**Background**

A brand that sells teaching kits online to schools and parents wants a solar car kit built on a plastic bottle. Pupils from about ten years old build it and race it outdoors or on a sunny floor. The lesson is that packaging can have a second use, so the body must be recognisable as an ordinary household container. Bottles brought from home vary too much, and kits that will not run are sent back. The parcel must therefore hold everything needed and survive the post.

**Goals**

- In full sun on a smooth, level floor, the car starts without a push and reaches at least 0.25 m/s.
- It drifts sideways by no more than 0.5 m in a 3 m run.
- A child can carry it in one hand.
- It survives a 20 N push from above, or sideways on a wheel.
- A worn drive part can be changed without breaking the car.

**Constraints**

- Volume: 20,000 kits a year.
- Supply: a solar source of 1 V and 0.25 W in full sun. No battery.
- Built car: at most 350 mm long, 130 mm wide and 180 mm high, and under 150 g.
- At least 5 mm of clearance under the body.
- Pupils build it in class with a glue gun, a soldering iron and simple hand tools. No fit may need more than 100 N to push home.
- Toy safety to EN 71-1, with no bare axle ends.
- Used dry, and stored indoors.
- This is a cheap product, and cost decides between solutions that work equally well.
- The maker is a small plastics and wood shop. Its moulds are simple two-part tools without side movements, and it packs kits but does not assemble them.

**Design reasoning**

**A quarter of a watt has to move the car**

The supply decides most of this design. The cell gives 1 V and at most 250 mA, so every gram and every rubbing surface counts. I allow 110 g for the car, a weight of 1.08 N. On 3 mm axles turning in plain holes, friction of 0.2 costs 1.08 × 0.2 × 1.5 = 0.32 mN m. Rolling drag of 1.5 % on a wheel radius of 18.5 mm costs another 0.30 mN m. The axle therefore needs about 0.6 mN m before any transmission loss.

The other load case is the 20 N push. The worst push from above is at the panel's edge, 30 mm off centre and over the rear axle. One wheel then carries 20 × 80.5 / 101 = 16 N.

**Which bottle, and which way up**

Pupils could bring their own bottles, but then axle spacing and belt length would differ from car to car. I supply a flat, handled jug with its holes already made. Its material is new, so it shows the reuse of packaging without being reused itself.

Lying on its broad side, the jug would be 137 mm wide at the base, over the 130 mm limit before any wheels are fitted. It lies on its narrow side instead, 50 mm wide with the handle up. The handle bar is 21 mm wide and its opening about 76 x 23 mm, enough for a child's fingers.

The neck points forward and is closed by a cork that stands out 11 mm. The cork meets a wall first and is softer than the neck. The neck keeps a bottle thread for the look of a household container.

**Motor outside, on the flat base**

A motor inside the jug would be protected, but pupils would have to cut the jug open and lead the drive through a slot. Outside on the base, it can be reached with a glue gun and a soldering iron.

The motor is a bought size 130 type with a solar winding, which I estimate at 2 ohm and 3.5 mN m/A, with 25 mA idle current. It gives 0.4 mN m at 140 mA. Stalled on the cell's full 250 mA, it gives 3.5 × (0.25 − 0.025) = 0.79 mN m. The cell limits the stall current, so the car needs no fuse.

**A belt that forgives a glued motor**

Direct drive leaves too little in hand: the axle needs about 0.6 mN m even without a belt, against 0.79 mN m from the stalled motor in full sun. Gears would give the ratio, but their centre distance would depend on where a child glues the motor. A rubber ring tolerates that error.

The ring runs on a 3 mm sleeve and in a groove 12 mm across. With a 1 mm thick ring, the ratio is (12 + 1) / (3 + 1) = 3.25. At 90 % efficiency the axle gets 1.2 mN m at the running current and 2.3 mN m at stall.

On 52.4 mm centres the ring's mid-line stretches from 122.5 to 131.8 mm, or 7.6 %, and pulls about 0.32 N in each strand. That pull puts about 1.0 N on the axle's two holes together, which costs 1.0 × 0.2 × 1.5 = 0.3 mN m. The motor's bushes cost about as much again. Total demand is then about 1.2 mN m: all of the running torque, but only half of the peak. At 120 g it is nearer 1.3 mN m, which takes about 150 mA.

At a friction of 0.6 the belt carries 2.9 mN m. With the motor 2 mm too near, it still carries about 1.7 mN m.

**Putting the motor in the right place**

Two 3 mm plywood half discs hold the motor 6 mm off the base. Without them the ring would stretch by only about 1 %. Two pilot holes pass through the discs and the base, 23 mm apart. Two 3 mm rods standing in them leave 20 mm between their faces, the width of the motor. An engraved line sets the motor along its shaft and so puts its pulley on the belt line.

Hot melt sticks poorly to polyethylene. The base is roughened, and once the rods are drawn the holes are filled with glue, which keys the mount to the wall.

**Running straight on plain holes**

Bearings would add cost and pieces, so each axle turns directly in 3.3 mm holes in the jug. The holes are about 42.5 mm apart across the jug, so the 0.3 mm clearance lets an axle skew by 0.007 rad. If both axles skew in opposite senses on the 162 mm wheelbase, the car follows a radius of about 11.5 m. That is 3² / (2 × 11.5) = 0.39 m of drift in 3 m. All the holes are drilled in one jig so that little is added to this.

Clear PVC tubes between the wall and the wheels or pulley keep each axle in place sideways, with about 1.2 mm of end play.

**Pieces and how they are made**

The jug is extrusion blow moulded in HDPE, with a 0.8 mm wall and 1 mm in the neck. The mould halves meet on the jug's middle plane and pinch out the handle. A 90 mm parison lies 141 mm wide when flat, enough to cover the 137 mm height.

Wheels are injection moulded in acetal. A 20 N sideways push on the rim, taken by one spoke, gives 20 × 6.7 / 2.7 = 50 MPa where the spoke is 3 mm thick. Polypropylene would yield at that, and acetal, good for about 65 MPa, does not.

The axles are hard-drawn C45 wire, cut, chamfered and zinc plated. At 16 N on a 29.2 mm overhang, the stress is 16 × 29.2 / 2.65 = 176 MPa, about half the 340 MPa at which C45 yields even before drawing.

The large pulley has a groove that a two-part mould opening along its axis cannot release, so it is turned in beech. Two small flanged PA6 mouldings complete the drive: a bush that joins the wood to the axle, and the motor pulley. Moulded bores have short crush ribs and a narrow tight ring, so they tolerate scatter and can be pushed home by hand.

**Sun, leads and the order of building**

The bought panel, 60 x 50 mm, sits on foam tape above the rear of the jug, clear of most of the handle. One tape pad lies on each side of a step in the jug's top, which tilts the panel forward by 6 degrees. Two leads run down behind the base to the motor, and a strip of cloth tape takes any pull off the terminals. Swapping the leads reverses the car.

Each axle gets one wheel and the pieces beside it, passes through the jug, and then gets its second tube and wheel. Mount, motor, panel and leads follow. The ring is 38 mm inside when free, so it slips over a 37 mm wheel and can be replaced the same way. The cork goes in last.

**Check against the brief**

- Size: met, at 298 x 104 x 150 mm against 350 x 130 x 180 mm.
- Mass: met on estimate. The allowance is 110 g and a tally of the pieces comes nearer 120 g, against 150 g.
- Ground clearance: met, at just under 7 mm below the base against 5 mm.
- Supply: met, with a 1 V, 250 mA cell and no battery.
- Starting: to be tested. Peak torque is 2.3 mN m, against a demand of about 1.3 at 120 g.
- Speed: to be tested. At a full 1 V the wheels would give 1.2 m/s. A warm cell or a low sun gives less.
- Drift: to be tested. Axle clearance alone gives 0.39 m, and errors in the holes add to it. If they exceed 0.11 m, the holes must shrink to 3.2 mm, which cuts the clearance's share to 0.26 m.
- 20 N push: axle and spokes hold by calculation. The thin jug wall round the holes, the panel and its tape are to be tested.
- Hand fits: designed for under 80 N, to be tested.
- Carrying in one hand: met, at about 120 g with a 76 x 23 mm opening for the fingers.
- Changing a worn drive part: met for the ring. The motor is glued on and the large pulley sits behind a pressed wheel, so removing those without damage is to be tested. If the motor will not come free, a strap must replace its glue.
- EN 71-1: to be tested. The axle ends are covered by 1.5 mm of acetal.
- Survival in the post: to be tested.
- Everything needed in the parcel: missed so far. The two locating rods, the wood glue for the mount and the solder for the leads are not on the parts list and must be added.
- Classroom tools: met. Pupils only roughen, glue, solder and push.
- 20,000 kits a year: not shown. The shop's machine hours must be worked out.
- Cost: not costed. The motor, panel and moulds must be priced first.

The weak spots are the glue on polyethylene, the lack of spare torque at the running current, and a belt tension that depends on careful gluing. If the glue peels, push rivets must hold the mount. With the motor in its right place, a new belt slips only if the wheels are forced; the pull it loses while stretched must be measured. In a stall, the cell's limited current is all that protects the motor.

design.py (build123d, millimetres) builds the pieces and their assembly, and ends with product, the parts list, where each made piece names the folder of its shop programs. Its other words: bodies: what moves as one, the first standing still; joins: how the copies of a body hold; joints: a tree, each at 0 in the pose drawn; flexible: thin and springy; couples: gears, screws, belts and cables; rolls: how it runs on the floor; cables: drawn only; order: each copy with the way it comes from, and how far; show: about six seconds of the product at work; along: threaded on before the wire is fixed; in_place: wound, tied or threaded where it sits; yearly: how many are made in a year; spec: the ratings, loads, sizes and flows of such a product; drives: what moves each axis.

FILE: design.py
import functools
import math

from build123d import *


# The axles lie along x with the belt at +x; the cork points to -y, and the front axle is at y = 0.
WHEELBASE = 162
TRACK = 101
LEAD_IN = 0.3

# Push fits, each home by hand with under 80 N: a moulded bore is eased, grips by short crush ribs, and ends in a narrow ring; sizes on the diameter
SEAT_EASE = 0.04
RIB_PRESS = 0.2  # more than seat and mate scatter together
RING_PRESS = 0.1
RING_GRIP = 0.5  # the length that bears
RING_L = RING_GRIP + LEAD_IN
RIBS = 3
RIB_D = 0.4
RIB_L = 3  # the plain length ahead of them starts the fit straight

AXLE_D = 3
AXLE_L = 95
AXLE_HOLE_D = 3.3

# Wheel: z = 0 is the middle of the rim, +z faces away from the car
WHEEL_D = 37
AXLE_Z = WHEEL_D / 2
RIM_D = 3.4
RIM_BACK = 1.4  # the rim's flat inner face
TREAD_W = 1.6
TREAD_RIBS = 120
TREAD_RIB_H = 0.25
RIM_INNER_R = 14.8
GATE_RIBS = 2  # run together into a land for the gate
DIMPLES = 24
DIMPLE_D = 1
DIMPLE_L = 1.6
DIMPLE_DEPTH = 0.3
HUB_D = 7.6
HUB_IN = 11
HUB_OUT = 0.5
HUB_NOSE_R = 1.2
HUB_CUP_D = 3.4
HUB_CUP_DEPTH = 2
HUB_BORE_FLOOR = (AXLE_L - TRACK) / 2  # the axle's end stops here
SPOKES = 3
SPOKE_ROOT_D = 4.4
SPOKE_TIP_D = 2.4
SPOKE_DISH = 2
SPOKE_BLEND_R = 0.6
SPOKE_SUNK = 1.2  # how far its ends run into hub and rim
DRAFT = 1

# Jug: its axis is y, and y = 0 at the front axle
JUG_Z = 75.5
JUG_WALL = 0.8
NECK_WALL = 1  # the neck is pinched, not stretched, and keeps the parison's wall round the blow pin
SEAM_W = 0.5  # the mould's parting line
SEAM_H = 0.15
JUG_CORNER_R = 7
SIDE_CROWN = 8  # angle by which the crowned sides lean in where the corners begin
TOP_CROWN = 7
SHOULDER_Y = -12
SHOULDER_BLEND = 5
BASE_Y = 184  # the base is flat
BASE_R = 6
JUG_ROWS = [  # y, half width, half height
    (SHOULDER_Y, 25, 63.5),  # shoulder band
    (7, 25, 64.5),
    (10, 22.5, 62),  # label field
    (157, 22.5, 67),
    (160, 25, 68.5),  # base band
    (BASE_Y, 25, 68.5),
]
STEP_R = 2
COLLAR_Y = -41
COLLAR_SEAT_D = 38
COLLAR_D = 36
COLLAR_L = 2
BEAD_Y = -52
BEAD_D = 31
BEAD_L = 3
NECK_Y = -58
NECK_D = 26
NECK_R = 1.5
MOUTH_Y = -82
THREAD_D = 28.4
THREAD_PITCH = 25.4 / 6
THREAD_TURNS = 3
THREAD_R = 1.7
THREAD_WALL = 0.7  # the skin stretches into the thread
THREAD_Y = -75
THREAD_RUN_OUT = 0.125  # turns
HANDLE_W = 21
HANDLE_EDGE_R = 4
RECESS_FROM = 74
RECESS_TO = 144
RECESS_Z = 29
RECESS_R = 7
RECESS_ROOT_R = 5
WINDOW_FROM = 72
WINDOW_TO = 148
WINDOW_Z = 35.5
WINDOW_H = 23
WINDOW_DRAFT = 10

CORK_D = 32
CORK_SHOULDER_D = 28
CORK_OUT = 11
CORK_EDGE_R = 1
CORK_IN = 14
CORK_PLUG_D = 25  # the neck's 24 mm bore squeezes it by 4 %
CORK_TIP_D = 23

SPACER_D = 6  # PVC tube 6 x 4
SPACER_BORE = 4
SPACER_L = 17.5
SHORT_SPACER_L = 6.5  # between the jug and the axle pulley
SPACER_PLAY = 0.7

# Belt stage: on centres of 52.4 the ring's mid-line is stretched from 122.5 to 131.8, by 7.6 %, and pulls 0.32 N a strand.
# At a friction of 0.6 it carries 2.9 mN m to the axle, against a peak of 2.3 and a drag of 1.2; with the motor 2 mm too near it still carries 1.7.
RING_FREE_D = 40  # over the outside
BELT_X = 33
BELT_W = 1.4
BELT_T = 1
PULLEY_D = 15
PULLEY_W = 8
PULLEY_BORE = 4
PULLEY_EDGE_R = 1.2
GROOVE_D = 12
GROOVE_FLOOR_W = 1.6
GROOVE_MOUTH_W = 3.6
GROOVE_LIP_R = 0.8
BUSH_FLANGE_D = 7.5
BUSH_FLANGE_T = TRACK / 2 - HUB_IN - BELT_X - PULLEY_W / 2  # it butts on the wheel's hub, which sets the belt line and the axle's end play
BUSH_L = 6  # short enough to leave the mould without draft
BUSH_LAND_L = 1.5
BUSH_LAND_PRESS = 0.02  # a land that centres the pulley; beech bears 1 % across its grain, and this is half of it at most
PINION_D = 3
PINION_L = 7.5
PINION_FLANGE_D = 6
PINION_FLANGE_T = 1
PINION_FLANGE_GAP = 0.3  # to the belt
PINION_VENT_D = 1
FLANGE_ROOT_R = 0.15

MOUNT_D = 40
MOUNT_T = 3
MOUNT_X = -6  # the straight edge
MARK = (0.2, 26, 0.3)  # an engraved line for the back of the motor's end cap, which puts its pulley on the belt line
GLUE_D = 16
GLUE_AT = (13, 185, 53)

# Motor, size 130: z = 0 is its face, the shaft points to +z, and the flat at +y lies on the mount
MOTOR_D = 20
MOTOR_FLATS = 15
MOTOR_CORNER_R = 3
MOTOR_L = 25
SHAFT_OUT = 11.5
MOTOR_AT = (BELT_X + BELT_W / 2 + PINION_FLANGE_GAP - SHAFT_OUT, BASE_Y + 2 * MOUNT_T + MOTOR_FLATS / 2, 57)
CAN_L = 21
CAN_T = 0.5
CAN_EDGE_R = 0.9
BOSS_D = 6.2
BOSS_H = 2.2
SCREW_HOLE_D = 2
SCREW_HOLE_PITCH = 12.4
PIN_HOLE_D = 1.5
PIN_HOLE_Y = 4.3
VENT = (2.5, 2)
VENT_Z = -2.8
SHAFT_D = 2
SHAFT_PLAY = 0.04
BEARING_D = 5
BEARING_L = 2.5
END_PLAY = 0.15
WASHER_D = 4
WASHER_T = 0.6
MAGNET_BORE = 13.8
MAGNET_L = 12
MAGNET_GAP = 8
MAGNET_STOP = (1.5, 6)
MAGNET_SPRING_D = 0.6
CORE_Z = -10
CORE_D = 13
CORE_L = 8
CORE_HUB_D = 4.6
POLES = 3
POLE_W = 2.2
POLE_SHOE_T = 0.9
POLE_SLOT_W = 1.8
COIL_T = 1.4
COIL_H = 2.5
COMMUTATOR_D = 3.6
COMMUTATOR_L = 5
COMMUTATOR_FLANGE = (7, 0.8)
SEGMENT_T = 0.3
SEGMENT_GAP = 0.5
CAP_SPIGOT = 1.5
CAP_WALL = 1
CAP_BOSS = (8, 1.5)
BRUSH_T = 0.2
BRUSH_W = 2
BRUSH_Z = -20.5
TERMINAL_X = 6.5
TERMINAL_OUT = 3.5
TERMINAL_EYE_D = 1
COMMUTATOR_Z = -MOTOR_L + BEARING_L + END_PLAY

# Two pilot holes run through the mount and the jug's base, which gets them in one jig with the axle holes.
# While the glue sets, two lengths of axle rod stand in them, and hold the mount in its place and the motor's can between them.
# The rods are then drawn, and the holes are filled with hot melt, which keys the mount to the wall
PILOT_X = 4
PILOT_PITCH = MOTOR_D + AXLE_D
PILOT_ZS = [MOTOR_AT[2] + side * PILOT_PITCH / 2 for side in (1, -1)]
MARK_X = MOTOR_AT[0] - MOTOR_L

# Solar panel: z = 0 is the back of its board
PANEL_W = 60
PANEL_L = 50
PANEL_AT = (0, 170, 145.5)
PANEL_TILT = 6
BOARD_T = 0.8
RESIN_T = 2
RESIN_EDGE = 5
CELL = (49, 17.5, 0.2)
CELL_PITCH = 22
GRID_LINES = 10
GRID_PITCH = 1.8
GRID_W = 0.3
RIBBON_W = 2.5
RIBBON_T = 0.05
PAD_D = 4
PAD_T = 0.4
PAD_Y = 20
PAD_PITCH = 16
TAPE = (20, 8, 2)
TAPE_YS = (-17, -1)  # one pad on each side of the base band's step, which gives the panel its tilt

# Leads: they hang behind the jug's base, where a strip of tape takes any pull off the motor's terminals
LEAD_D = 1
LEAD_PITCH = 1.2  # side by side under the tape
LEAD_TAPE = (19, 15, 0.2)
LEAD_TAPE_AT = (-9, BASE_Y, 88)
PLUS_LOOP = (14, 192, 110)
PLUS_TURN = (-13, 195, 69)
MINUS_LOOP = (-16, 189, 120)
MINUS_TURN = (-16, 193, 59)

UP = (Align.CENTER, Align.CENTER, Align.MIN)
DOWN = (Align.CENTER, Align.CENTER, Align.MAX)


def between(a, b, share):
    return tuple(u + (v - u) * share for u, v in zip(a, b))


def jug_section(y, half_w, half_h, corner):
    """Section across the jug: crowned sides, top and bottom, joined by round corners."""
    sa, ca = math.sin(math.radians(SIDE_CROWN)), math.cos(math.radians(SIDE_CROWN))
    sb, cb = math.sin(math.radians(TOP_CROWN)), math.cos(math.radians(TOP_CROWN))
    w, h = half_w - corner * (ca - sb), half_h - corner * (cb - sa)
    det = (1 - ca) * (1 - cb) - sa * sb
    side_r, top_r = (w * (1 - cb) - h * sb) / det, (h * (1 - ca) - w * sa) / det
    sx, sz = half_w - side_r * (1 - ca), side_r * sa
    tx, tz = top_r * sb, half_h - top_r * (1 - cb)
    cx, cz = sx - corner * (ca - math.sqrt(0.5)), sz - corner * (sa - math.sqrt(0.5))
    half = [(sx, -sz), (half_w, 0), (sx, sz), (cx, cz), (tx, tz), (0, half_h), (-tx, tz), (-cx, cz)]
    points = [(s * x, y, s * z) for s in (1, -1) for x, z in half]
    points.append(points[0])
    return Face(Wire([Edge.make_three_point_arc(*points[k:k + 3]) for k in range(0, len(points) - 1, 2)]))


def edges_at_y(part, y):
    return [e for e in part.edges() if all(abs((e @ t).Y - y) < 1e-3 for t in (0, 0.5, 1))]


def handle_creases(part):
    """The sharp edges that the recesses and the window leave on both sides of the handle."""
    normals = {}
    for face in part.faces():
        for edge in face.edges():
            if edge.center().Y > 0 and abs(edge.center().X) > 1:
                normals.setdefault(edge, []).append(face.normal_at(edge @ 0.5))
    return [edge for edge, pair in normals.items() if len(pair) == 2 and pair[0].get_angle(pair[1]) > 10]


def handle_recess(inset):
    """The recess on the +x side of the handle: bevelled at 45 degrees, open to the top."""
    depth = HANDLE_W
    grow = depth + inset * (math.sqrt(2) - 1)
    with BuildPart() as recess:
        with BuildSketch(Plane.YZ.offset(HANDLE_W / 2 - inset + depth)):
            with Locations(((RECESS_FROM + RECESS_TO) / 2, RECESS_Z - grow)):
                RectangleRounded(RECESS_TO - RECESS_FROM + 2 * grow, JUG_Z + 2 * grow, RECESS_R + grow, align=(Align.CENTER, Align.MIN))
        extrude(amount=-depth, taper=45)
        fillet(recess.faces().sort_by(Axis.X)[0].edges(), RECESS_ROOT_R + inset)
    return recess.part


def handle_window(inset):
    """The +x half of the opening under the handle; its wall slopes away from the parting."""
    depth = JUG_ROWS[-1][1]
    grow = 2 * (inset + depth * math.tan(math.radians(WINDOW_DRAFT)))
    with BuildPart() as window:
        with BuildSketch(Plane.YZ.offset(depth)):
            with Locations(((WINDOW_FROM + WINDOW_TO) / 2, WINDOW_Z)):
                SlotOverall(WINDOW_TO - WINDOW_FROM + grow, WINDOW_H + grow)
        extrude(amount=-depth, taper=WINDOW_DRAFT)
    return window.part


def jug_neck(inset, mouth_y):
    """Conical collar, bead and threaded neck."""
    wall, thread_wall = (NECK_WALL, THREAD_WALL) if inset > 0 else (inset, inset)
    bends = [(COLLAR_D, COLLAR_Y - COLLAR_L), (BEAD_D, BEAD_Y), (BEAD_D, BEAD_Y - BEAD_L), (NECK_D, NECK_Y)]
    corners = [(COLLAR_D, COLLAR_Y + COLLAR_L), *bends, (NECK_D, mouth_y)]
    steps = round(24 * THREAD_TURNS)
    path = []
    for k in range(steps + 1):
        turn = THREAD_TURNS * k / steps
        sunk = max(0, 1 - min(turn, THREAD_TURNS - turn) / THREAD_RUN_OUT) ** 2
        r = THREAD_D / 2 - THREAD_R - THREAD_R * sunk
        path.append((-r * math.sin(math.tau * turn), THREAD_Y + THREAD_PITCH * turn, -r * math.cos(math.tau * turn)))
    with BuildPart() as neck:
        with BuildSketch() as profile:
            Polygon((0, mouth_y), *[(d / 2 - wall, y + wall / 4 * (y in (NECK_Y, BEAD_Y - BEAD_L))) for d, y in corners[::-1]], (0, corners[0][1]), align=None)
            fillet(profile.vertices().filter_by_position(Axis.Y, NECK_Y, COLLAR_Y), NECK_R)
        revolve(axis=Axis.Y)
        with BuildLine() as helix:
            Spline(*path)
        with BuildSketch(Plane(helix.line @ 0, z_dir=helix.line % 0)):
            Circle(THREAD_R - thread_wall)
        sweep(path=helix.line)
    return neck.part


@functools.cache
def jug_body(inset, mouth_y):
    """The jug as a solid: its outside, or with an inset of one wall the room inside it."""
    seat_r = COLLAR_SEAT_D / 2 - inset
    shoulder_y, base_y = SHOULDER_Y + inset / 2, BASE_Y - inset
    rows = [({SHOULDER_Y: shoulder_y, BASE_Y: base_y}.get(y, y), w - inset, h - inset, JUG_CORNER_R - inset) for y, w, h in JUG_ROWS]
    seat = (COLLAR_Y + inset / 2, seat_r, seat_r, seat_r)
    ahead = between(rows[0], seat, SHOULDER_BLEND / math.dist(rows[0][:3], seat[:3]))
    behind = between(rows[0], rows[1], SHOULDER_BLEND / math.dist(rows[0][:3], rows[1][:3]))
    blend = [between(between(ahead, rows[0], k / 4), between(rows[0], behind, k / 4), k / 4) for k in range(5)]
    with BuildPart() as body:
        loft([jug_section(*row) for row in (seat, ahead)], ruled=True)  # shoulder
        loft([jug_section(*row) for row in blend])
        loft([jug_section(*row) for row in (behind, *rows[1:])], ruled=True)  # bands and label field
        fillet(edges_at_y(body, base_y), BASE_R - inset)
        fillet([e for row in rows[1:-1] for e in edges_at_y(body, row[0])], STEP_R)
        for cutter in (handle_recess(inset), handle_window(inset)):
            add([cutter, cutter.mirror(Plane.YZ)], mode=Mode.SUBTRACT)
        fillet(handle_creases(body.part), HANDLE_EDGE_R - inset)
        add(jug_neck(inset, mouth_y))
    return body.part


def jug_outside(mouth_y):
    """The body with the seam that the mould leaves from the neck to the base's edge, and round the handle's opening."""
    with BuildPart() as seam:
        with BuildSketch(Plane.YZ):
            with Locations((NECK_Y, 0)):
                Rectangle(BASE_Y - BASE_R - NECK_Y, 2 * JUG_Z, align=(Align.MIN, Align.CENTER))
        extrude(amount=SEAM_W / 2, both=True)
        add(jug_body(-SEAM_H, mouth_y), mode=Mode.INTERSECT)
    with BuildPart() as outside:
        add(jug_body(0, mouth_y))
        add(seam.part)
    return outside.part


def make_jug():
    with BuildPart() as jug:
        add(jug_outside(MOUTH_Y))
        add(jug_body(JUG_WALL, MOUTH_Y - JUG_WALL), mode=Mode.SUBTRACT)
        with BuildSketch(Plane.YZ):
            with Locations((0, AXLE_Z - JUG_Z), (WHEELBASE, AXLE_Z - JUG_Z)):
                Circle(AXLE_HOLE_D / 2)
        extrude(amount=AXLE_L / 2, both=True, mode=Mode.SUBTRACT)
        with BuildSketch(Plane.XZ.offset(-BASE_Y)):
            with Locations(*[(PILOT_X, z - JUG_Z) for z in PILOT_ZS]):
                Circle(AXLE_HOLE_D / 2)
        extrude(amount=2 * JUG_WALL, mode=Mode.SUBTRACT)
    return jug.part


def make_cork():
    """A shouldered stopper with a tapered plug; z = 0 is the shoulder, which stops on the jug's mouth."""
    with BuildPart() as cork:
        with BuildSketch(Plane.XZ) as profile:
            Polygon((0, -CORK_IN), (CORK_TIP_D / 2, -CORK_IN), (CORK_PLUG_D / 2, 0), (CORK_SHOULDER_D / 2, 0),
                    (CORK_D / 2, CORK_OUT), (0, CORK_OUT), align=None)
            fillet(profile.vertices().filter_by(lambda v: v.X > NECK_D / 2), CORK_EDGE_R)
        revolve(axis=Axis.Z)
    return cork.part


def make_axle():
    with BuildPart() as axle:
        Cylinder(AXLE_D / 2, AXLE_L)
        chamfer(axle.edges().filter_by(GeomType.CIRCLE), LEAD_IN)
    return axle.part


def crush_ribs(d, side, start, end):
    """Ribs along z that press on a mate of diameter d: outward from a spigot (side 1), or inward from a bore (side -1)."""
    with BuildPart() as ribs:
        with Locations((0, 0, start)):
            with PolarLocations((d + side * (RIB_PRESS - RIB_D)) / 2, RIBS):
                Cylinder(RIB_D / 2, end - start, align=UP)
        chamfer(ribs.faces().group_by(Axis.Z)[0].edges(), LEAD_IN / 2)
    return ribs.part


def push_bore(d, mouth, grip, end):
    """The room of a bore for a shaft of diameter d, up the z axis: eased from mouth, ribbed from grip, with the ring at its end."""
    eased, ring = (d + SEAT_EASE) / 2, (d - RING_PRESS) / 2
    with BuildPart() as bore:
        with BuildSketch(Plane.XZ.rotated((0, 0, 180 / RIBS))):
            Polygon((0, mouth), (eased + LEAD_IN / 2, mouth), (eased, mouth + LEAD_IN), (eased, end - RING_L - LEAD_IN),
                    (ring, end - RING_L), (ring, end), (0, end), align=None)
        revolve(axis=Axis.Z)
        add(crush_ribs(d, -1, grip, end), mode=Mode.SUBTRACT)
    return bore.part


def make_wheel():
    rim_r = RIM_INNER_R + RIM_D / 2
    tread = [Vector(WHEEL_D / 2 - TREAD_RIB_H * (k % 2), 0).rotate(Axis.Z, 180 * k / TREAD_RIBS) for k in range(GATE_RIBS, 2 * TREAD_RIBS - GATE_RIBS + 1)]
    lean = math.tan(math.radians(DRAFT))
    root, tip = Vector(HUB_D / 2, 0, -SPOKE_DISH), Vector(RIM_INNER_R, 0, 0)
    way = (tip - root).normalized()
    with BuildPart() as spoke:
        with Locations(Plane(root - way * SPOKE_SUNK, z_dir=way)):
            Cone(SPOKE_ROOT_D / 2, SPOKE_TIP_D / 2, (tip - root).length + 2 * SPOKE_SUNK, align=UP)
    with BuildPart() as wheel:
        with BuildSketch(Plane.XZ.rotated((0, 0, 180 / SPOKES))) as profile:
            Polygon((0, -HUB_IN), (HUB_D / 2 - lean * (HUB_IN - SPOKE_DISH), -HUB_IN), (HUB_D / 2, -SPOKE_DISH),
                    (HUB_D / 2 - lean * (HUB_OUT + SPOKE_DISH), HUB_OUT), (HUB_CUP_D / 2, HUB_OUT),
                    (HUB_CUP_D / 2 - LEAD_IN, HUB_OUT - HUB_CUP_DEPTH), (0, HUB_OUT - HUB_CUP_DEPTH), align=None)
            fillet(profile.vertices().group_by(Axis.Y)[-1].sort_by(Axis.X)[-1], HUB_NOSE_R)
            with Locations((rim_r, 0)):
                Circle(RIM_D / 2)
            with Locations((rim_r, -RIM_BACK)):
                Rectangle(RIM_D, RIM_D, align=(Align.CENTER, Align.MAX), mode=Mode.SUBTRACT)
        revolve(axis=Axis.Z)
        with BuildSketch():
            Polygon(*tread, align=None)
            Circle(rim_r, mode=Mode.SUBTRACT)
        extrude(amount=TREAD_W / 2, both=True)
        with PolarLocations(0, SPOKES):
            add(spoke.part)
        fillet(wheel.edges(Select.NEW), SPOKE_BLEND_R)
        with Locations((0, 0, DIMPLE_DEPTH - RIM_BACK - DIMPLE_D / 2)):
            with PolarLocations(rim_r, DIMPLES):
                Cylinder(DIMPLE_D / 2, DIMPLE_L, rotation=(0, 90, 0), mode=Mode.SUBTRACT)
        add(push_bore(AXLE_D, -HUB_IN, HUB_BORE_FLOOR - RIB_L, HUB_BORE_FLOOR), mode=Mode.SUBTRACT)
        chamfer(wheel.faces().sort_by(Axis.Z)[0].inner_wires().edges(), LEAD_IN)
    return wheel.part


def spacer(length):
    with BuildPart() as tube:
        with BuildSketch():
            Circle(SPACER_D / 2)
            Circle(SPACER_BORE / 2, mode=Mode.SUBTRACT)
        extrude(amount=length)
    return tube.part


def make_spacer():
    return spacer(SPACER_L)


def make_short_spacer():
    return spacer(SHORT_SPACER_L)


def make_axle_pulley():
    """z = 0 is the middle of the groove."""
    half = [(GROOVE_D / 2, GROOVE_FLOOR_W / 2), (PULLEY_D / 2, GROOVE_MOUTH_W / 2), (PULLEY_D / 2, PULLEY_W / 2), (0, PULLEY_W / 2)]
    with BuildPart() as pulley:
        with BuildSketch(Plane.XZ) as profile:
            Polygon(*[(r, -z) for r, z in half[::-1]], *half, align=None)
            rim = profile.vertices().group_by(Axis.X)[-1].sort_by(Axis.Y)
            fillet([rim[0], rim[-1]], PULLEY_EDGE_R)
            fillet(profile.vertices().filter_by(lambda v: abs(abs(v.Y) - GROOVE_MOUTH_W / 2) < 1e-6), GROOVE_LIP_R)
        revolve(axis=Axis.Z)
        with Locations((0, 0, PULLEY_W / 2)):
            CounterSinkHole(PULLEY_BORE / 2, PULLEY_BORE / 2 + LEAD_IN, counter_sink_angle=90)
    return pulley.part


def reducer(sleeve, flange_d, flange_t):
    """A flanged sleeve, still solid; z = 0 is the underside of the flange, and the sleeve points to -z."""
    r, parting = flange_d / 2, flange_t - RING_GRIP
    with BuildPart() as part:
        with BuildSketch(Plane.XZ.rotated((0, 0, 180))):
            Polygon((0, 0), (r - parting * math.tan(math.radians(DRAFT)), 0), (r, parting), (r, flange_t), (0, flange_t), align=None)
        revolve(axis=Axis.Z)
        chamfer(part.faces().sort_by(Axis.Z)[-1].edges(), LEAD_IN / 2)
        add(sleeve)
        fillet(part.faces().filter_by(Plane.XY).sort_by(Axis.Z)[-2].inner_wires().edges(), FLANGE_ROOT_R)
    return part.part


def make_pulley_bush():
    """The kit's reducer 4/3. Only its flange grips the axle, outside the wood.

    The sleeve is clear of the axle and can give inward; its ribs bite into the pulley, which a tight sleeve would split.
    """
    eased, land = (PULLEY_BORE - SEAT_EASE) / 2, (PULLEY_BORE + BUSH_LAND_PRESS) / 2
    with BuildPart() as sleeve:
        with BuildSketch(Plane.XZ.rotated((0, 0, 180 / RIBS))):
            Polygon((0, -BUSH_L), (eased - LEAD_IN / 2, -BUSH_L), (eased, LEAD_IN - BUSH_L), (eased, -BUSH_LAND_L - LEAD_IN),
                    (land, -BUSH_LAND_L), (land, 0), (0, 0), align=None)
        revolve(axis=Axis.Z)
        add(crush_ribs(PULLEY_BORE, 1, -RIB_L, 0))
    with BuildPart() as bush:
        add(reducer(sleeve.part, BUSH_FLANGE_D, BUSH_FLANGE_T))
        add(push_bore(AXLE_D, -BUSH_L, 0, BUSH_FLANGE_T), mode=Mode.SUBTRACT)
        with Locations((0, 0, BUSH_FLANGE_T)):
            Cone(AXLE_D / 2 - RIB_PRESS, AXLE_D / 2 + LEAD_IN, LEAD_IN + RIB_PRESS, align=DOWN, mode=Mode.SUBTRACT)
    return bush.part


def make_motor_pulley():
    """The kit's reducer 3/2: the belt runs on its sleeve, its flange keeps the belt on, and the shaft's end stops under the flange."""
    with BuildPart() as sleeve:
        Cylinder(PINION_D / 2, PINION_L, align=DOWN)
    with BuildPart() as pulley:
        add(reducer(sleeve.part, PINION_FLANGE_D, PINION_FLANGE_T))
        add(push_bore(SHAFT_D, -PINION_L, -RIB_L, 0), mode=Mode.SUBTRACT)
        Hole(PINION_VENT_D / 2)
    return pulley.part


def make_rubber_ring():
    """Stretched round the axle pulley at the origin and the motor pulley on +x."""
    centres = math.hypot(MOTOR_AT[1] - WHEELBASE, MOTOR_AT[2] - AXLE_Z)
    sin = (GROOVE_D - PINION_D) / 2 / centres
    cos = math.sqrt(1 - sin ** 2)
    with BuildPart() as ring:
        for grow, mode in ((BELT_T, Mode.ADD), (0, Mode.SUBTRACT)):
            large, small = GROOVE_D / 2 + grow, PINION_D / 2 + grow
            with BuildSketch():
                with BuildLine():
                    a = ThreePointArc((large * sin, large * cos), (-large, 0), (large * sin, -large * cos))
                    b = ThreePointArc((centres + small * sin, -small * cos), (centres + small, 0), (centres + small * sin, small * cos))
                    Line(a @ 1, b @ 0)
                    Line(b @ 1, a @ 0)
                make_face()
            extrude(amount=BELT_W / 2, both=True, mode=mode)
    return ring.part


def make_mount_half():
    with BuildPart() as half:
        with BuildSketch():
            Circle(MOUNT_D / 2)
            Rectangle(MOUNT_D, MOUNT_D, align=(Align.MAX, Align.CENTER), mode=Mode.SUBTRACT)
            with Locations((PILOT_X - MOUNT_X, 0)):
                with GridLocations(0, PILOT_PITCH, 1, 2):
                    Circle(AXLE_HOLE_D / 2, mode=Mode.SUBTRACT)
        extrude(amount=MOUNT_T)
        with Locations((MARK_X - MOUNT_X, 0, MOUNT_T)):
            Box(*MARK, align=DOWN, mode=Mode.SUBTRACT)
    return half.part


def make_hot_glue():
    """The bead that swells out between the jug's base, the mount and the motor, and the plugs in the pilot holes; drawn in the car's frame."""
    with BuildPart() as glue:
        with Locations(GLUE_AT):
            Sphere(GLUE_D / 2)
        with Locations((0, 0, JUG_Z)):
            add(jug_body(0, MOUTH_Y), mode=Mode.SUBTRACT)
        with BuildSketch(MOUNT_PLANE):
            Circle(MOUNT_D / 2)
        extrude(amount=2 * MOUNT_T, mode=Mode.SUBTRACT)
        extrude(MOTOR_PLANE * motor_outline(0), -CAN_L, mode=Mode.SUBTRACT)
        with BuildSketch(Plane.XZ.offset(-BASE_Y - 2 * MOUNT_T)):
            with Locations(*[(PILOT_X, z) for z in PILOT_ZS]):
                Circle(AXLE_HOLE_D / 2)
        extrude(amount=2 * (MOUNT_T + JUG_WALL))
    return glue.part


def motor_outline(inset, z=0):
    with BuildSketch(Plane.XY.offset(z)) as outline:
        Circle(MOTOR_D / 2 - inset)
        Rectangle(2 * MOTOR_D, MOTOR_FLATS - 2 * inset, mode=Mode.INTERSECT)
        fillet(outline.vertices().filter_by(lambda v: abs(v.Y) > MOTOR_FLATS / 4), MOTOR_CORNER_R - inset)
    return outline.sketch


def make_motor_can():
    stop_w, stop_l = MAGNET_STOP
    with BuildPart() as can:
        extrude(motor_outline(0), -CAN_L)
        fillet(can.faces().sort_by(Axis.Z)[-1].edges(), CAN_EDGE_R)
        Cylinder(BOSS_D / 2, BOSS_H, align=UP)
        fillet(can.faces().sort_by(Axis.Z)[-1].edges(), CAN_T / 2)
        extrude(motor_outline(CAN_T, -CAN_T), -CAN_L, mode=Mode.SUBTRACT)
        with BuildSketch():
            Circle(BEARING_D / 2)
            with GridLocations(SCREW_HOLE_PITCH, 0, 2, 1):
                Circle(SCREW_HOLE_D / 2)
            with Locations((0, PIN_HOLE_Y)):
                Circle(PIN_HOLE_D / 2)
        extrude(amount=BOSS_H, both=True, mode=Mode.SUBTRACT)
        with BuildSketch(Plane.YZ):
            with Locations((0, VENT_Z)):
                RectangleRounded(*VENT, CAN_T)
        extrude(amount=MOTOR_D, both=True, mode=Mode.SUBTRACT)
        with Locations((0, -MOTOR_FLATS / 2, CORE_Z)):  # two stops for the magnets, pressed into the outer flat
            with GridLocations(MAGNET_GAP - stop_w - 2 * CAN_T, 0, 2, 1):
                Box(stop_w + 2 * CAN_T, 2 * CAN_T, stop_l + 2 * CAN_T, align=(Align.CENTER, Align.MIN, Align.CENTER))
                Box(stop_w, 2 * CAN_T, stop_l, mode=Mode.SUBTRACT)
    return can.part


def make_motor_bearing():
    with BuildPart() as bush:
        Cylinder(BEARING_D / 2, BEARING_L, align=UP)
        Hole((SHAFT_D + SHAFT_PLAY) / 2)
        chamfer(bush.edges().filter_by(GeomType.CIRCLE), LEAD_IN)
    return bush.part


def make_motor_magnet():
    with BuildPart() as magnet:
        extrude(motor_outline(CAN_T), MAGNET_L / 2, both=True)
        Hole(MAGNET_BORE / 2)
        split(bisect_by=Plane.YZ.offset(MAGNET_GAP / 2))
    return magnet.part


def make_magnet_spring():
    """A wire hairpin that wedges both magnets against their stops."""
    half = (MAGNET_GAP - MAGNET_SPRING_D) / 2
    with BuildPart() as spring:
        with BuildLine(Plane.XZ) as wire:
            FilletPolyline((-half, -MAGNET_L / 2), (-half, MAGNET_L / 2), (half, MAGNET_L / 2), (half, -MAGNET_L / 2), radius=half / 2)
        with BuildSketch(Plane.XY.offset(-MAGNET_L / 2)):
            with Locations((-half, 0)):
                Circle(MAGNET_SPRING_D / 2)
        sweep(path=wire.line)
    return spring.part


def make_motor_end_cap():
    boss_d, boss_h = CAP_BOSS
    with BuildPart() as cap:
        extrude(motor_outline(0, -CAN_L), CAN_L - MOTOR_L)
        fillet(cap.faces().sort_by(Axis.Z)[0].edges(), CAN_EDGE_R)
        extrude(motor_outline(CAN_T, -CAN_L), CAP_SPIGOT)
        extrude(motor_outline(CAN_T + CAP_WALL, BEARING_L - MOTOR_L - CAN_T), MOTOR_L, mode=Mode.SUBTRACT)
        with Locations((0, 0, -MOTOR_L)):
            Cylinder(boss_d / 2, boss_h, align=DOWN)
            Cylinder(BEARING_D / 2, BEARING_L, align=UP, mode=Mode.SUBTRACT)
        with PolarLocations(0, 2):
            add(make_motor_brush(), mode=Mode.SUBTRACT)
    return cap.part


def make_motor_brush():
    """A bronze leaf on the commutator; its tail passes through the end cap as the terminal."""
    tail = -MOTOR_L - TERMINAL_OUT
    with BuildPart() as brush:
        with BuildSketch(Plane.XZ.offset(-COMMUTATOR_D / 2)):
            with Locations((TERMINAL_X + BRUSH_W / 2, BRUSH_Z + BRUSH_W / 2)):
                Rectangle(TERMINAL_X + BRUSH_W, BRUSH_W, align=Align.MAX)
                Rectangle(BRUSH_W, BRUSH_Z + BRUSH_W / 2 - tail, align=Align.MAX)
            with Locations((TERMINAL_X, tail + BRUSH_W / 2)):
                Circle(TERMINAL_EYE_D / 2, mode=Mode.SUBTRACT)
        extrude(amount=-BRUSH_T)
    return brush.part


def make_motor_shaft():
    with BuildPart() as shaft:
        with Locations((0, 0, SHAFT_OUT)):
            Cylinder(SHAFT_D / 2, SHAFT_OUT + MOTOR_L - END_PLAY, align=DOWN)
        chamfer(shaft.edges().filter_by(GeomType.CIRCLE), LEAD_IN)
    return shaft.part


def make_thrust_washer():
    with BuildPart() as washer:
        Cylinder(WASHER_D / 2, WASHER_T, align=DOWN)
        Hole(SHAFT_D / 2)
    return washer.part


def make_rotor_core():
    """The stack of three-pole laminations."""
    with BuildPart() as core:
        with BuildSketch():
            Circle(CORE_D / 2)
            Circle(CORE_D / 2 - POLE_SHOE_T, mode=Mode.SUBTRACT)
            with PolarLocations(CORE_D / 2, POLES, 180 / POLES):
                Rectangle(CORE_D / 2, POLE_SLOT_W, mode=Mode.SUBTRACT)
            with PolarLocations(0, POLES):
                Rectangle((CORE_D - POLE_SHOE_T) / 2, POLE_W, align=(Align.MIN, Align.CENTER))
            Circle(CORE_HUB_D / 2)
            Circle(SHAFT_D / 2, mode=Mode.SUBTRACT)
        extrude(amount=CORE_L / 2, both=True)
    return core.part


def make_rotor_coil():
    with BuildPart() as coil:
        with BuildSketch(Plane.YZ.offset(CORE_HUB_D / 2)):
            RectangleRounded(POLE_W + 2 * COIL_T, CORE_L + 2 * COIL_T, COIL_T)
            Rectangle(POLE_W, CORE_L, mode=Mode.SUBTRACT)
        extrude(amount=COIL_H)
    return coil.part


def make_commutator_hub():
    flange_d, flange_t = COMMUTATOR_FLANGE
    with BuildPart() as hub:
        Cylinder(COMMUTATOR_D / 2 - SEGMENT_T, CORE_Z - CORE_L / 2 - COMMUTATOR_Z, align=UP)
        with Locations((0, 0, COMMUTATOR_L)):
            Cylinder(flange_d / 2, flange_t, align=UP)
        Hole(SHAFT_D / 2)
    return hub.part


def make_commutator_segment():
    """A third of the copper sleeve, with the tang that takes the ends of two coils."""
    tang_r = COMMUTATOR_FLANGE[0] / 2
    with BuildPart() as segment:
        with BuildSketch(Plane.XZ):
            with Locations((COMMUTATOR_D / 2, COMMUTATOR_L)):
                Rectangle(SEGMENT_T, COMMUTATOR_L - END_PLAY, align=Align.MAX)
        revolve(axis=Axis.Z, revolution_arc=360 / POLES - math.degrees(2 * SEGMENT_GAP / COMMUTATOR_D))
        with BuildSketch(Plane.XY.offset(COMMUTATOR_L)):
            with PolarLocations(tang_r, 1, 180 / POLES):
                Rectangle(tang_r - (COMMUTATOR_D - SEGMENT_T) / 2, POLE_W / 2, align=(Align.MAX, Align.CENTER))
        extrude(amount=-SEGMENT_T)
        with PolarLocations(tang_r + SEGMENT_T / 2, 1, 180 / POLES):
            with Locations((0, 0, COMMUTATOR_L - SEGMENT_T)):
                Box(SEGMENT_T, POLE_W / 2, CORE_Z - CORE_L / 2 - COIL_T - COMMUTATOR_Z - COMMUTATOR_L + SEGMENT_T, align=UP)
    return segment.part


def make_panel_board():
    with BuildPart() as board:
        Box(PANEL_W, PANEL_L, BOARD_T, align=UP)
    return board.part


def make_panel_cells():
    """Two pieces of silicon, in series."""
    with BuildPart() as cells:
        with BuildSketch(Plane.XY.offset(BOARD_T + RESIN_T)):
            with GridLocations(0, CELL_PITCH, 1, 2):
                Rectangle(*CELL[:2])
        extrude(amount=-CELL[2])
    return cells.part


def make_panel_grid():
    """The collector lines of the cells and the ribbon that links them."""
    with BuildPart() as grid:
        with BuildSketch(Plane.XY.offset(BOARD_T + RESIN_T)):
            Rectangle(RIBBON_W, CELL_PITCH + CELL[1])
            with GridLocations(0, CELL_PITCH, 1, 2):
                with GridLocations(0, GRID_PITCH, 1, GRID_LINES):
                    Rectangle(CELL[0], GRID_W)
        extrude(amount=RIBBON_T)
    return grid.part


def make_panel_resin():
    """The cushion of epoxy in which the cells are bedded."""
    with BuildPart() as resin:
        for plane, width, length, mode in ((Plane.XZ, PANEL_W, PANEL_L, Mode.ADD), (Plane.YZ, PANEL_L, PANEL_W, Mode.INTERSECT)):
            with BuildSketch(plane.shift_origin((0, 0, BOARD_T))):
                with BuildLine():
                    top = Line((RESIN_EDGE - width / 2, RESIN_T), (width / 2 - RESIN_EDGE, RESIN_T))
                    TangentArc(top @ 1, (width / 2, 0), tangent=(1, 0))
                    TangentArc(top @ 0, (-width / 2, 0), tangent=(-1, 0))
                    Line((-width / 2, 0), (width / 2, 0))
                make_face()
            extrude(amount=length, both=True, mode=mode)
        add(make_panel_cells(), mode=Mode.SUBTRACT)
    return resin.part


def make_panel_pads():
    with BuildPart() as pads:
        with Locations((PAD_PITCH / 2, PAD_Y), (-PAD_PITCH / 2, PAD_Y)):
            Cylinder(PAD_D / 2, PAD_T, align=DOWN)
    return pads.part


def make_tape_pad():
    with BuildPart() as tape:
        Box(*TAPE, align=DOWN)
    return tape.part


def make_lead_tape():
    """z = 0 is its sticky side; it is humped over the two leads, which run along y."""
    length, width, thickness = LEAD_TAPE
    top = (LEAD_PITCH + LEAD_D) / 2
    half = [(top, LEAD_D), (top + LEAD_D, 0), (length / 2, 0)]
    under = [*[(-x, z) for x, z in half[::-1]], *half]
    with BuildPart() as tape:
        with BuildSketch(Plane.XZ):
            Polygon(*under, *[(x, z + thickness) for x, z in under[::-1]], align=None)
        extrude(amount=width / 2, both=True)
    return tape.part


def on_axle(y, x, turn=0, side=1, drop=0):
    """A place on the axle at y: the piece's z points outward on that side, and its x is turned up from straight back."""
    a = math.radians(turn)
    return Plane((side * x, y, AXLE_Z - drop), x_dir=(0, math.cos(a), math.sin(a)), z_dir=(side, 0, 0)).location

MOTOR_PLANE = Plane(MOTOR_AT, x_dir=(0, 0, 1), z_dir=(1, 0, 0))
MOUNT_PLANE = Plane((MOUNT_X, BASE_Y, MOTOR_AT[2]), x_dir=(1, 0, 0), z_dir=(0, 1, 0))
MOTOR = MOTOR_PLANE.location
PANEL = Location(PANEL_AT, (PANEL_TILT, 0, 0))
BELT_SLOPE = math.degrees(math.atan2(MOTOR_AT[2] - AXLE_Z, MOTOR_AT[1] - WHEELBASE))
SPACER_X = TRACK / 2 - HUB_IN - SPACER_PLAY / 2 - SPACER_L
SPACER_DROP = (SPACER_BORE - AXLE_D) / 2  # the loose tubes hang on the axles
WHEEL_TURNS = (27, 63, 24, 63)  # a wheel may be pushed on at any angle

if __name__ == "__main__":
    wheel, axle, tube, half = make_wheel(), make_axle(), make_spacer(), make_mount_half()
    bearing, magnet, brush = make_motor_bearing(), make_motor_magnet(), make_motor_brush()
    coil, segment, pad = make_rotor_coil(), make_commutator_segment(), make_tape_pad()
    poles = [Location((0, 0, 0), (0, 0, 360 * k / POLES)) for k in range(POLES)]
    assembly = Compound(children=[
        Location((0, 0, JUG_Z)) * make_jug(),  # Jug-1
        Location((0, MOUTH_Y, JUG_Z), (90, 0, 0)) * make_cork(),  # Cork-1
        on_axle(0, 0) * axle,  # Axle-1
        on_axle(WHEELBASE, 0) * axle,  # Axle-2
        on_axle(0, TRACK / 2, WHEEL_TURNS[0]) * wheel,  # Wheel-1
        on_axle(0, TRACK / 2, WHEEL_TURNS[1], -1) * wheel,  # Wheel-2
        on_axle(WHEELBASE, TRACK / 2, WHEEL_TURNS[2]) * wheel,  # Wheel-3
        on_axle(WHEELBASE, TRACK / 2, WHEEL_TURNS[3], -1) * wheel,  # Wheel-4
        on_axle(0, SPACER_X, drop=SPACER_DROP) * tube,  # Spacer-1
        on_axle(0, SPACER_X, side=-1, drop=SPACER_DROP) * tube,  # Spacer-2
        on_axle(WHEELBASE, SPACER_X, side=-1, drop=SPACER_DROP) * tube,  # Spacer-3
        on_axle(WHEELBASE, BELT_X - PULLEY_W / 2 - SPACER_PLAY / 2 - SHORT_SPACER_L, drop=SPACER_DROP) * make_short_spacer(),  # Short spacer-1
        on_axle(WHEELBASE, BELT_X) * make_axle_pulley(),  # Axle pulley-1
        on_axle(WHEELBASE, BELT_X + PULLEY_W / 2) * make_pulley_bush(),  # Pulley bush-1
        on_axle(WHEELBASE, BELT_X, BELT_SLOPE) * make_rubber_ring(),  # Rubber ring-1
        MOTOR * Location((0, 0, SHAFT_OUT)) * make_motor_pulley(),  # Motor pulley-1
        *[MOUNT_PLANE.offset(k * MOUNT_T).location * half for k in range(2)],  # Mount half
        Location((0, 0, 0)) * make_hot_glue(),  # Hot glue-1
        MOTOR * make_motor_can(),  # Motor can-1
        MOTOR * make_motor_end_cap(),  # Motor end cap-1
        *[MOTOR * Location((0, 0, z)) * bearing for z in (-CAN_T, -MOTOR_L)],  # Motor bearing
        *[MOTOR * Location((0, 0, CORE_Z), (0, 0, a)) * magnet for a in (0, 180)],  # Motor magnet
        MOTOR * Location((0, (MOTOR_FLATS - MAGNET_SPRING_D) / 2 - CAN_T, CORE_Z)) * make_magnet_spring(),  # Magnet spring-1
        *[MOTOR * Location((0, 0, 0), (0, 0, a)) * brush for a in (0, 180)],  # Motor brush
        MOTOR * make_motor_shaft(),  # Motor shaft-1
        MOTOR * Location((0, 0, -CAN_T - END_PLAY)) * make_thrust_washer(),  # Thrust washer-1
        MOTOR * Location((0, 0, CORE_Z)) * make_rotor_core(),  # Rotor core-1
        *[MOTOR * Location((0, 0, CORE_Z)) * pole * coil for pole in poles],  # Rotor coil
        MOTOR * Location((0, 0, COMMUTATOR_Z)) * make_commutator_hub(),  # Commutator hub-1
        *[MOTOR * Location((0, 0, COMMUTATOR_Z), (0, 0, 180 / POLES)) * pole * segment for pole in poles],  # Commutator segment
        PANEL * make_panel_board(),  # Panel board-1
        PANEL * make_panel_resin(),  # Panel resin-1
        PANEL * make_panel_cells(),  # Panel cells-1
        PANEL * make_panel_grid(),  # Panel grid-1
        PANEL * make_panel_pads(),  # Panel pads-1
        *[PANEL * Location((0, y, 0)) * pad for y in TAPE_YS],  # Tape pad
        Location(LEAD_TAPE_AT, (-90, 0, 0)) * make_lead_tape(),  # Lead tape-1
    ])


def point(place, *at):
    return [round(v, 2) for v in (place * Location(at)).position]


def unit(name, material, finish, grams):
    return {"bought": name, "material": material, "finish": finish, "grams": grams}


def lead(side, pad, loop, turn, terminal):
    x, y, z = LEAD_TAPE_AT
    taped = [(x + side * LEAD_PITCH / 2, y + LEAD_D / 2, z + end * LEAD_TAPE[1] / 2) for end in (1, -1)]
    through = [["chassis", list(at), BELOW] for at in (pad, loop, *taped, turn)]
    return {"d": LEAD_D, "finish": "#b02028 plastic", "through": [*through, ["chassis", terminal, LEFT]]}


SOLAR_MOTOR = "solar DC motor 130, 20 x 15 x 25, 1 V 0.14 A, 2000 rpm, 2 ohm, 3.5 mN m/A, starts on 30 mA"
SOLAR_PANEL = "small solar panel 1 V 250 mA, 60 x 50, epoxy"
STATOR = ["Motor can-1", "Motor end cap-1", "Motor bearing-1", "Motor bearing-2", "Motor magnet-1", "Motor magnet-2", "Magnet spring-1", "Motor brush-1", "Motor brush-2"]
ROTOR = ["Motor shaft-1", "Thrust washer-1", "Rotor core-1", "Commutator hub-1", *[f"{name}-{k + 1}" for name in ("Rotor coil", "Commutator segment") for k in range(POLES)]]
PANEL_PARTS = ["Panel board-1", "Panel resin-1", "Panel cells-1", "Panel grid-1", "Panel pads-1"]
LEFT, RIGHT, REAR, FRONT, ABOVE = [1, 0, 0], [-1, 0, 0], [0, 1, 0], [0, -1, 0], [0, 0, 1]
BELOW = [0, 0, -1]
RATIO = (GROOVE_D + BELT_T) / (PINION_D + BELT_T)
RUBBER_RING = f"rubber drive belt ring, free {RING_FREE_D} outside and {RING_FREE_D - 2 * BELT_T} inside, section {BELT_W} x {BELT_T}, 55 Shore A"
CELL_VOLTS, CELL_AMPS = 1, 0.25
# Standing, it takes the cell's whole current at 0.5 V; the car moves off on 0.15 A, and runs on 0.14 A.
MOTOR_OHMS, MOTOR_IDLE_AMPS, TORQUE_PER_AMP, MOTOR_RATED = 2, 0.025, 0.0035, 0.0004
MOTOR_STALL = TORQUE_PER_AMP * (min(CELL_AMPS, CELL_VOLTS / MOTOR_OHMS) - MOTOR_IDLE_AMPS)
MOTOR_RPM = (CELL_VOLTS - MOTOR_OHMS * (MOTOR_RATED / TORQUE_PER_AMP + MOTOR_IDLE_AMPS)) / TORQUE_PER_AMP * 60 / math.tau
BELT_EFFICIENCY = 0.9
RATED_TORQUE, PEAK_TORQUE = (round(torque * RATIO * BELT_EFFICIENCY, 4) for torque in (MOTOR_RATED, MOTOR_STALL))
TERMINALS = [point(MOTOR, s * TERMINAL_X, s * (COMMUTATOR_D + BRUSH_T) / 2, -MOTOR_L - TERMINAL_OUT) for s in (1, -1)]
PADS = [point(PANEL, s * PAD_PITCH / 2, PAD_Y, -PAD_T) for s in (1, -1)]

product = {
    "name": "Recycled bottle solar car",
    "yearly": 20000,
    "pieces": {
        "Jug": {"folder": "jug", "material": "HDPE", "finish": "#e2e0dc plastic"},  # translucent
        "Axle": {"folder": "axle", "material": "steel C45", "finish": "zinc steel"},  # hard-drawn wire
        "Wheel": {"folder": "wheel", "material": "acetal (POM)", "finish": "white plastic"},
        "Spacer": {"folder": "spacer", "material": "PVC", "finish": "clear"},
        "Short spacer": {"folder": "short_spacer", "material": "PVC", "finish": "clear"},
        "Axle pulley": {"folder": "axle_pulley", "material": "beech", "finish": "beech"},
        "Pulley bush": {"folder": "pulley_bush", "material": "PA6", "finish": "#b4b2ae plastic"},
        "Motor pulley": {"folder": "motor_pulley", "material": "PA6", "finish": "white plastic"},
        "Mount half": {"folder": "mount_half", "material": "plywood", "finish": "beech"},
        "Cork": unit("shouldered cork stopper, head 32 x 11, plug 25/23 x 14", "cork", "#8a5a38 cork", 3.5),
        "Rubber ring": {**unit(RUBBER_RING, "rubber NR", "#c8402e rubber", 0.2), "flexible": True},
        "Hot glue": unit("hot-melt glue for polyethylene", "EVA hot melt", "#d8d6cc plastic", 0.8),
        "Tape pad": unit("double-sided foam tape for polyethylene, 20 x 8 x 2", "foam", "white foam", 0.05),
        "Lead tape": unit("cloth adhesive tape 19 x 15 x 0.2", "fabric", "white fabric", 0.06),
        "Motor can": unit(SOLAR_MOTOR, "steel", "zinc steel", 5.3),
        "Motor end cap": unit(SOLAR_MOTOR, "PA6", "#d8b428 plastic", 0.9),
        "Motor bearing": unit(SOLAR_MOTOR, "sintered bronze", "bronze", 0.25),
        "Motor magnet": unit(SOLAR_MOTOR, "ferrite", "dark grey", 2),
        "Magnet spring": unit(SOLAR_MOTOR, "spring steel", "steel", 0.06),
        "Motor brush": unit(SOLAR_MOTOR, "phosphor bronze", "bronze", 0.05),
        "Motor shaft": unit(SOLAR_MOTOR, "hardened steel", "steel", 0.9),
        "Thrust washer": unit(SOLAR_MOTOR, "acetal (POM)", "white plastic", 0.01),
        "Rotor core": unit(SOLAR_MOTOR, "electrical steel", "steel", 4),
        "Rotor coil": unit(SOLAR_MOTOR, "copper", "copper", 0.55),
        "Commutator hub": unit(SOLAR_MOTOR, "PA6", "black plastic", 0.07),
        "Commutator segment": unit(SOLAR_MOTOR, "copper", "copper", 0.05),
        "Panel board": unit(SOLAR_PANEL, "fibreglass and epoxy", "black plastic", 4.4),
        "Panel resin": unit(SOLAR_PANEL, "epoxy", "#0a0a0c plastic", 5.5),
        "Panel cells": unit(SOLAR_PANEL, "silicon", "#16161c plastic", 1),
        "Panel grid": unit(SOLAR_PANEL, "tinned copper", "#2a2a30 plastic", 0.2),
        "Panel pads": unit(SOLAR_PANEL, "tinned copper", "tinned", 0.08),
    },
    "bodies": {
        "chassis": ["Jug-1"],
        "front axle": ["Axle-1", "Wheel-1", "Wheel-2"],
        "rear axle": ["Axle-2", "Wheel-3", "Wheel-4", "Axle pulley-1", "Pulley bush-1"],
        "rotor": [*ROTOR, "Motor pulley-1"],
    },
    "joins": [
        ["Cork-1", "Jug-1", "press"],  # pushed in and pulled out by hand
        ["Wheel-1", "Axle-1", "press"], ["Wheel-2", "Axle-1", "press"],
        ["Wheel-3", "Axle-2", "press"], ["Wheel-4", "Axle-2", "press"],
        ["Pulley bush-1", "Axle-2", "press"], ["Axle pulley-1", "Pulley bush-1", "press"],
        ["Motor pulley-1", "Motor shaft-1", "press"],
        # hot melt on a roughened patch of the jug and under the motor, wood glue between the halves
        ["Mount half-1", "Jug-1", "glue"], ["Mount half-2", "Mount half-1", "glue"], ["Motor can-1", "Mount half-2", "glue"],
        ["Hot glue-1", "Jug-1", "glue"], ["Hot glue-1", "Motor can-1", "glue"],
        ["Hot glue-1", "Mount half-1", "glue"], ["Hot glue-1", "Mount half-2", "glue"],
        # the tapes are self-adhesive and can be peeled off
        ["Tape pad-1", "Jug-1", "glue"], ["Panel board-1", "Tape pad-1", "glue"],
        ["Tape pad-2", "Jug-1", "glue"], ["Panel board-1", "Tape pad-2", "glue"],
        ["Lead tape-1", "Jug-1", "glue"],
        # inside the panel, the resin is cast over board and cells, and the grid is printed on the cells and linked by a soldered ribbon
        ["Panel resin-1", "Panel board-1", "glue"], ["Panel cells-1", "Panel resin-1", "glue"], ["Panel grid-1", "Panel cells-1", "solder"],
    ],
    "joints": [
        {"name": "front axle", "type": "hinge", "on": "chassis", "moves": "front axle", "at": [0, 0, AXLE_Z], "axis": LEFT},
        {"name": "rear axle", "type": "hinge", "on": "chassis", "moves": "rear axle", "at": [0, WHEELBASE, AXLE_Z], "axis": LEFT},
        {"name": "motor shaft", "type": "hinge", "on": "chassis", "moves": "rotor", "at": list(MOTOR_AT), "axis": LEFT},
    ],
    "couples": [{"follows": "motor shaft", "drive": "rear axle", "between": ["Motor pulley-1", "Axle pulley-1"], "belt": "Rubber ring-1"}],
    "drives": [{"joint": "rear axle", "by": ["Motor can-1", "Motor shaft-1"], "rated": RATED_TORQUE, "peak": PEAK_TORQUE,
                "speed": round(MOTOR_RPM * 6 / RATIO), "brake": False}],
    "rolls": {"along": FRONT, "wheels": [["front axle", "Wheel-1", "Wheel-2"], ["rear axle", "Wheel-3", "Wheel-4"]], "driven_by": "rear axle"},
    # One rail: the solar panel, 1 V and 250 mA in full sun, wired straight to the motor by two red leads of 0.14 mm2.
    # Plus runs from the left pad to the upper terminal, minus from the right pad to the lower one; swapped, they reverse the car.
    # The kit has no driver, switch, sensor or stop button: shade stops it, and the cell limits the stall current.
    "cables": [
        lead(1, PADS[0], PLUS_LOOP, PLUS_TURN, TERMINALS[0]),
        lead(-1, PADS[1], MINUS_LOOP, MINUS_TURN, TERMINALS[1]),
    ],
    "order": [
        {"put": ["Jug-1"]},
        {"group": "front set", "steps": [
            {"put": ["Axle-1"]},
            {"put": ["Wheel-1"], "from": LEFT, "travel": 15},
            {"put": ["Spacer-1"], "from": RIGHT, "travel": AXLE_L}]},
        {"put": ["@front set"], "from": LEFT, "travel": AXLE_L},
        {"put": ["Spacer-2"], "from": RIGHT, "travel": 30},
        {"put": ["Wheel-2"], "from": RIGHT, "travel": 15},
        {"group": "pulley", "steps": [
            {"put": ["Axle pulley-1"]},
            {"put": ["Pulley bush-1"], "from": LEFT, "travel": 10}]},
        {"group": "rear set", "steps": [
            {"put": ["Axle-2"]},
            {"put": ["Wheel-3"], "from": LEFT, "travel": 15},
            {"put": ["@pulley"], "from": RIGHT, "travel": AXLE_L},  # up to the wheel's hub
            {"put": ["Short spacer-1"], "from": RIGHT, "travel": AXLE_L}]},
        {"put": ["@rear set"], "from": LEFT, "travel": AXLE_L},
        {"put": ["Spacer-3"], "from": RIGHT, "travel": 30},
        {"put": ["Wheel-4"], "from": RIGHT, "travel": 15},
        {"group": "mount", "steps": [
            {"put": ["Mount half-1"]},
            {"put": ["Mount half-2"], "from": REAR, "travel": 10}]},
        {"put": ["@mount"], "from": REAR, "travel": 20},  # over the two rods in the pilot holes
        {"group": "motor", "steps": [
            {"put": [*STATOR, *ROTOR]},
            {"put": ["Motor pulley-1"], "from": LEFT, "travel": 12}]},
        {"put": ["@motor"], "from": REAR, "travel": 25},  # between the rods, its end cap on the line; the rods are drawn when the glue has set
        {"put": ["Hot glue-1"], "in_place": "poured"},  # the bead is laid just before the motor is pressed into it, and the plugs last
        {"put": ["Tape pad-1", "Tape pad-2"], "from": ABOVE, "travel": 15},
        {"put": PANEL_PARTS, "from": ABOVE, "travel": 25},
        {"put": ["Lead tape-1"], "from": REAR, "travel": 25},  # over the leads, once they are soldered to pads and terminals
        {"put": ["Rubber ring-1"], "in_place": "wound"},  # slipped over the wheel and stretched on to both pulleys
        {"put": ["Cork-1"], "from": FRONT, "travel": 25},
    ],
    "show": [{"move": {"rear axle": 180}, "seconds": 1.5}, {"move": {"rear axle": 1080}, "seconds": 4.5, "steady": True}],
    "spec": {
        "size": [295, 100, 145],
        "grams": 110,
        "volts": CELL_VOLTS,
        "watts": CELL_VOLTS * CELL_AMPS,
        "loads": [{"joint": "rear axle", "newton_metres": PEAK_TORQUE}],
    },
}
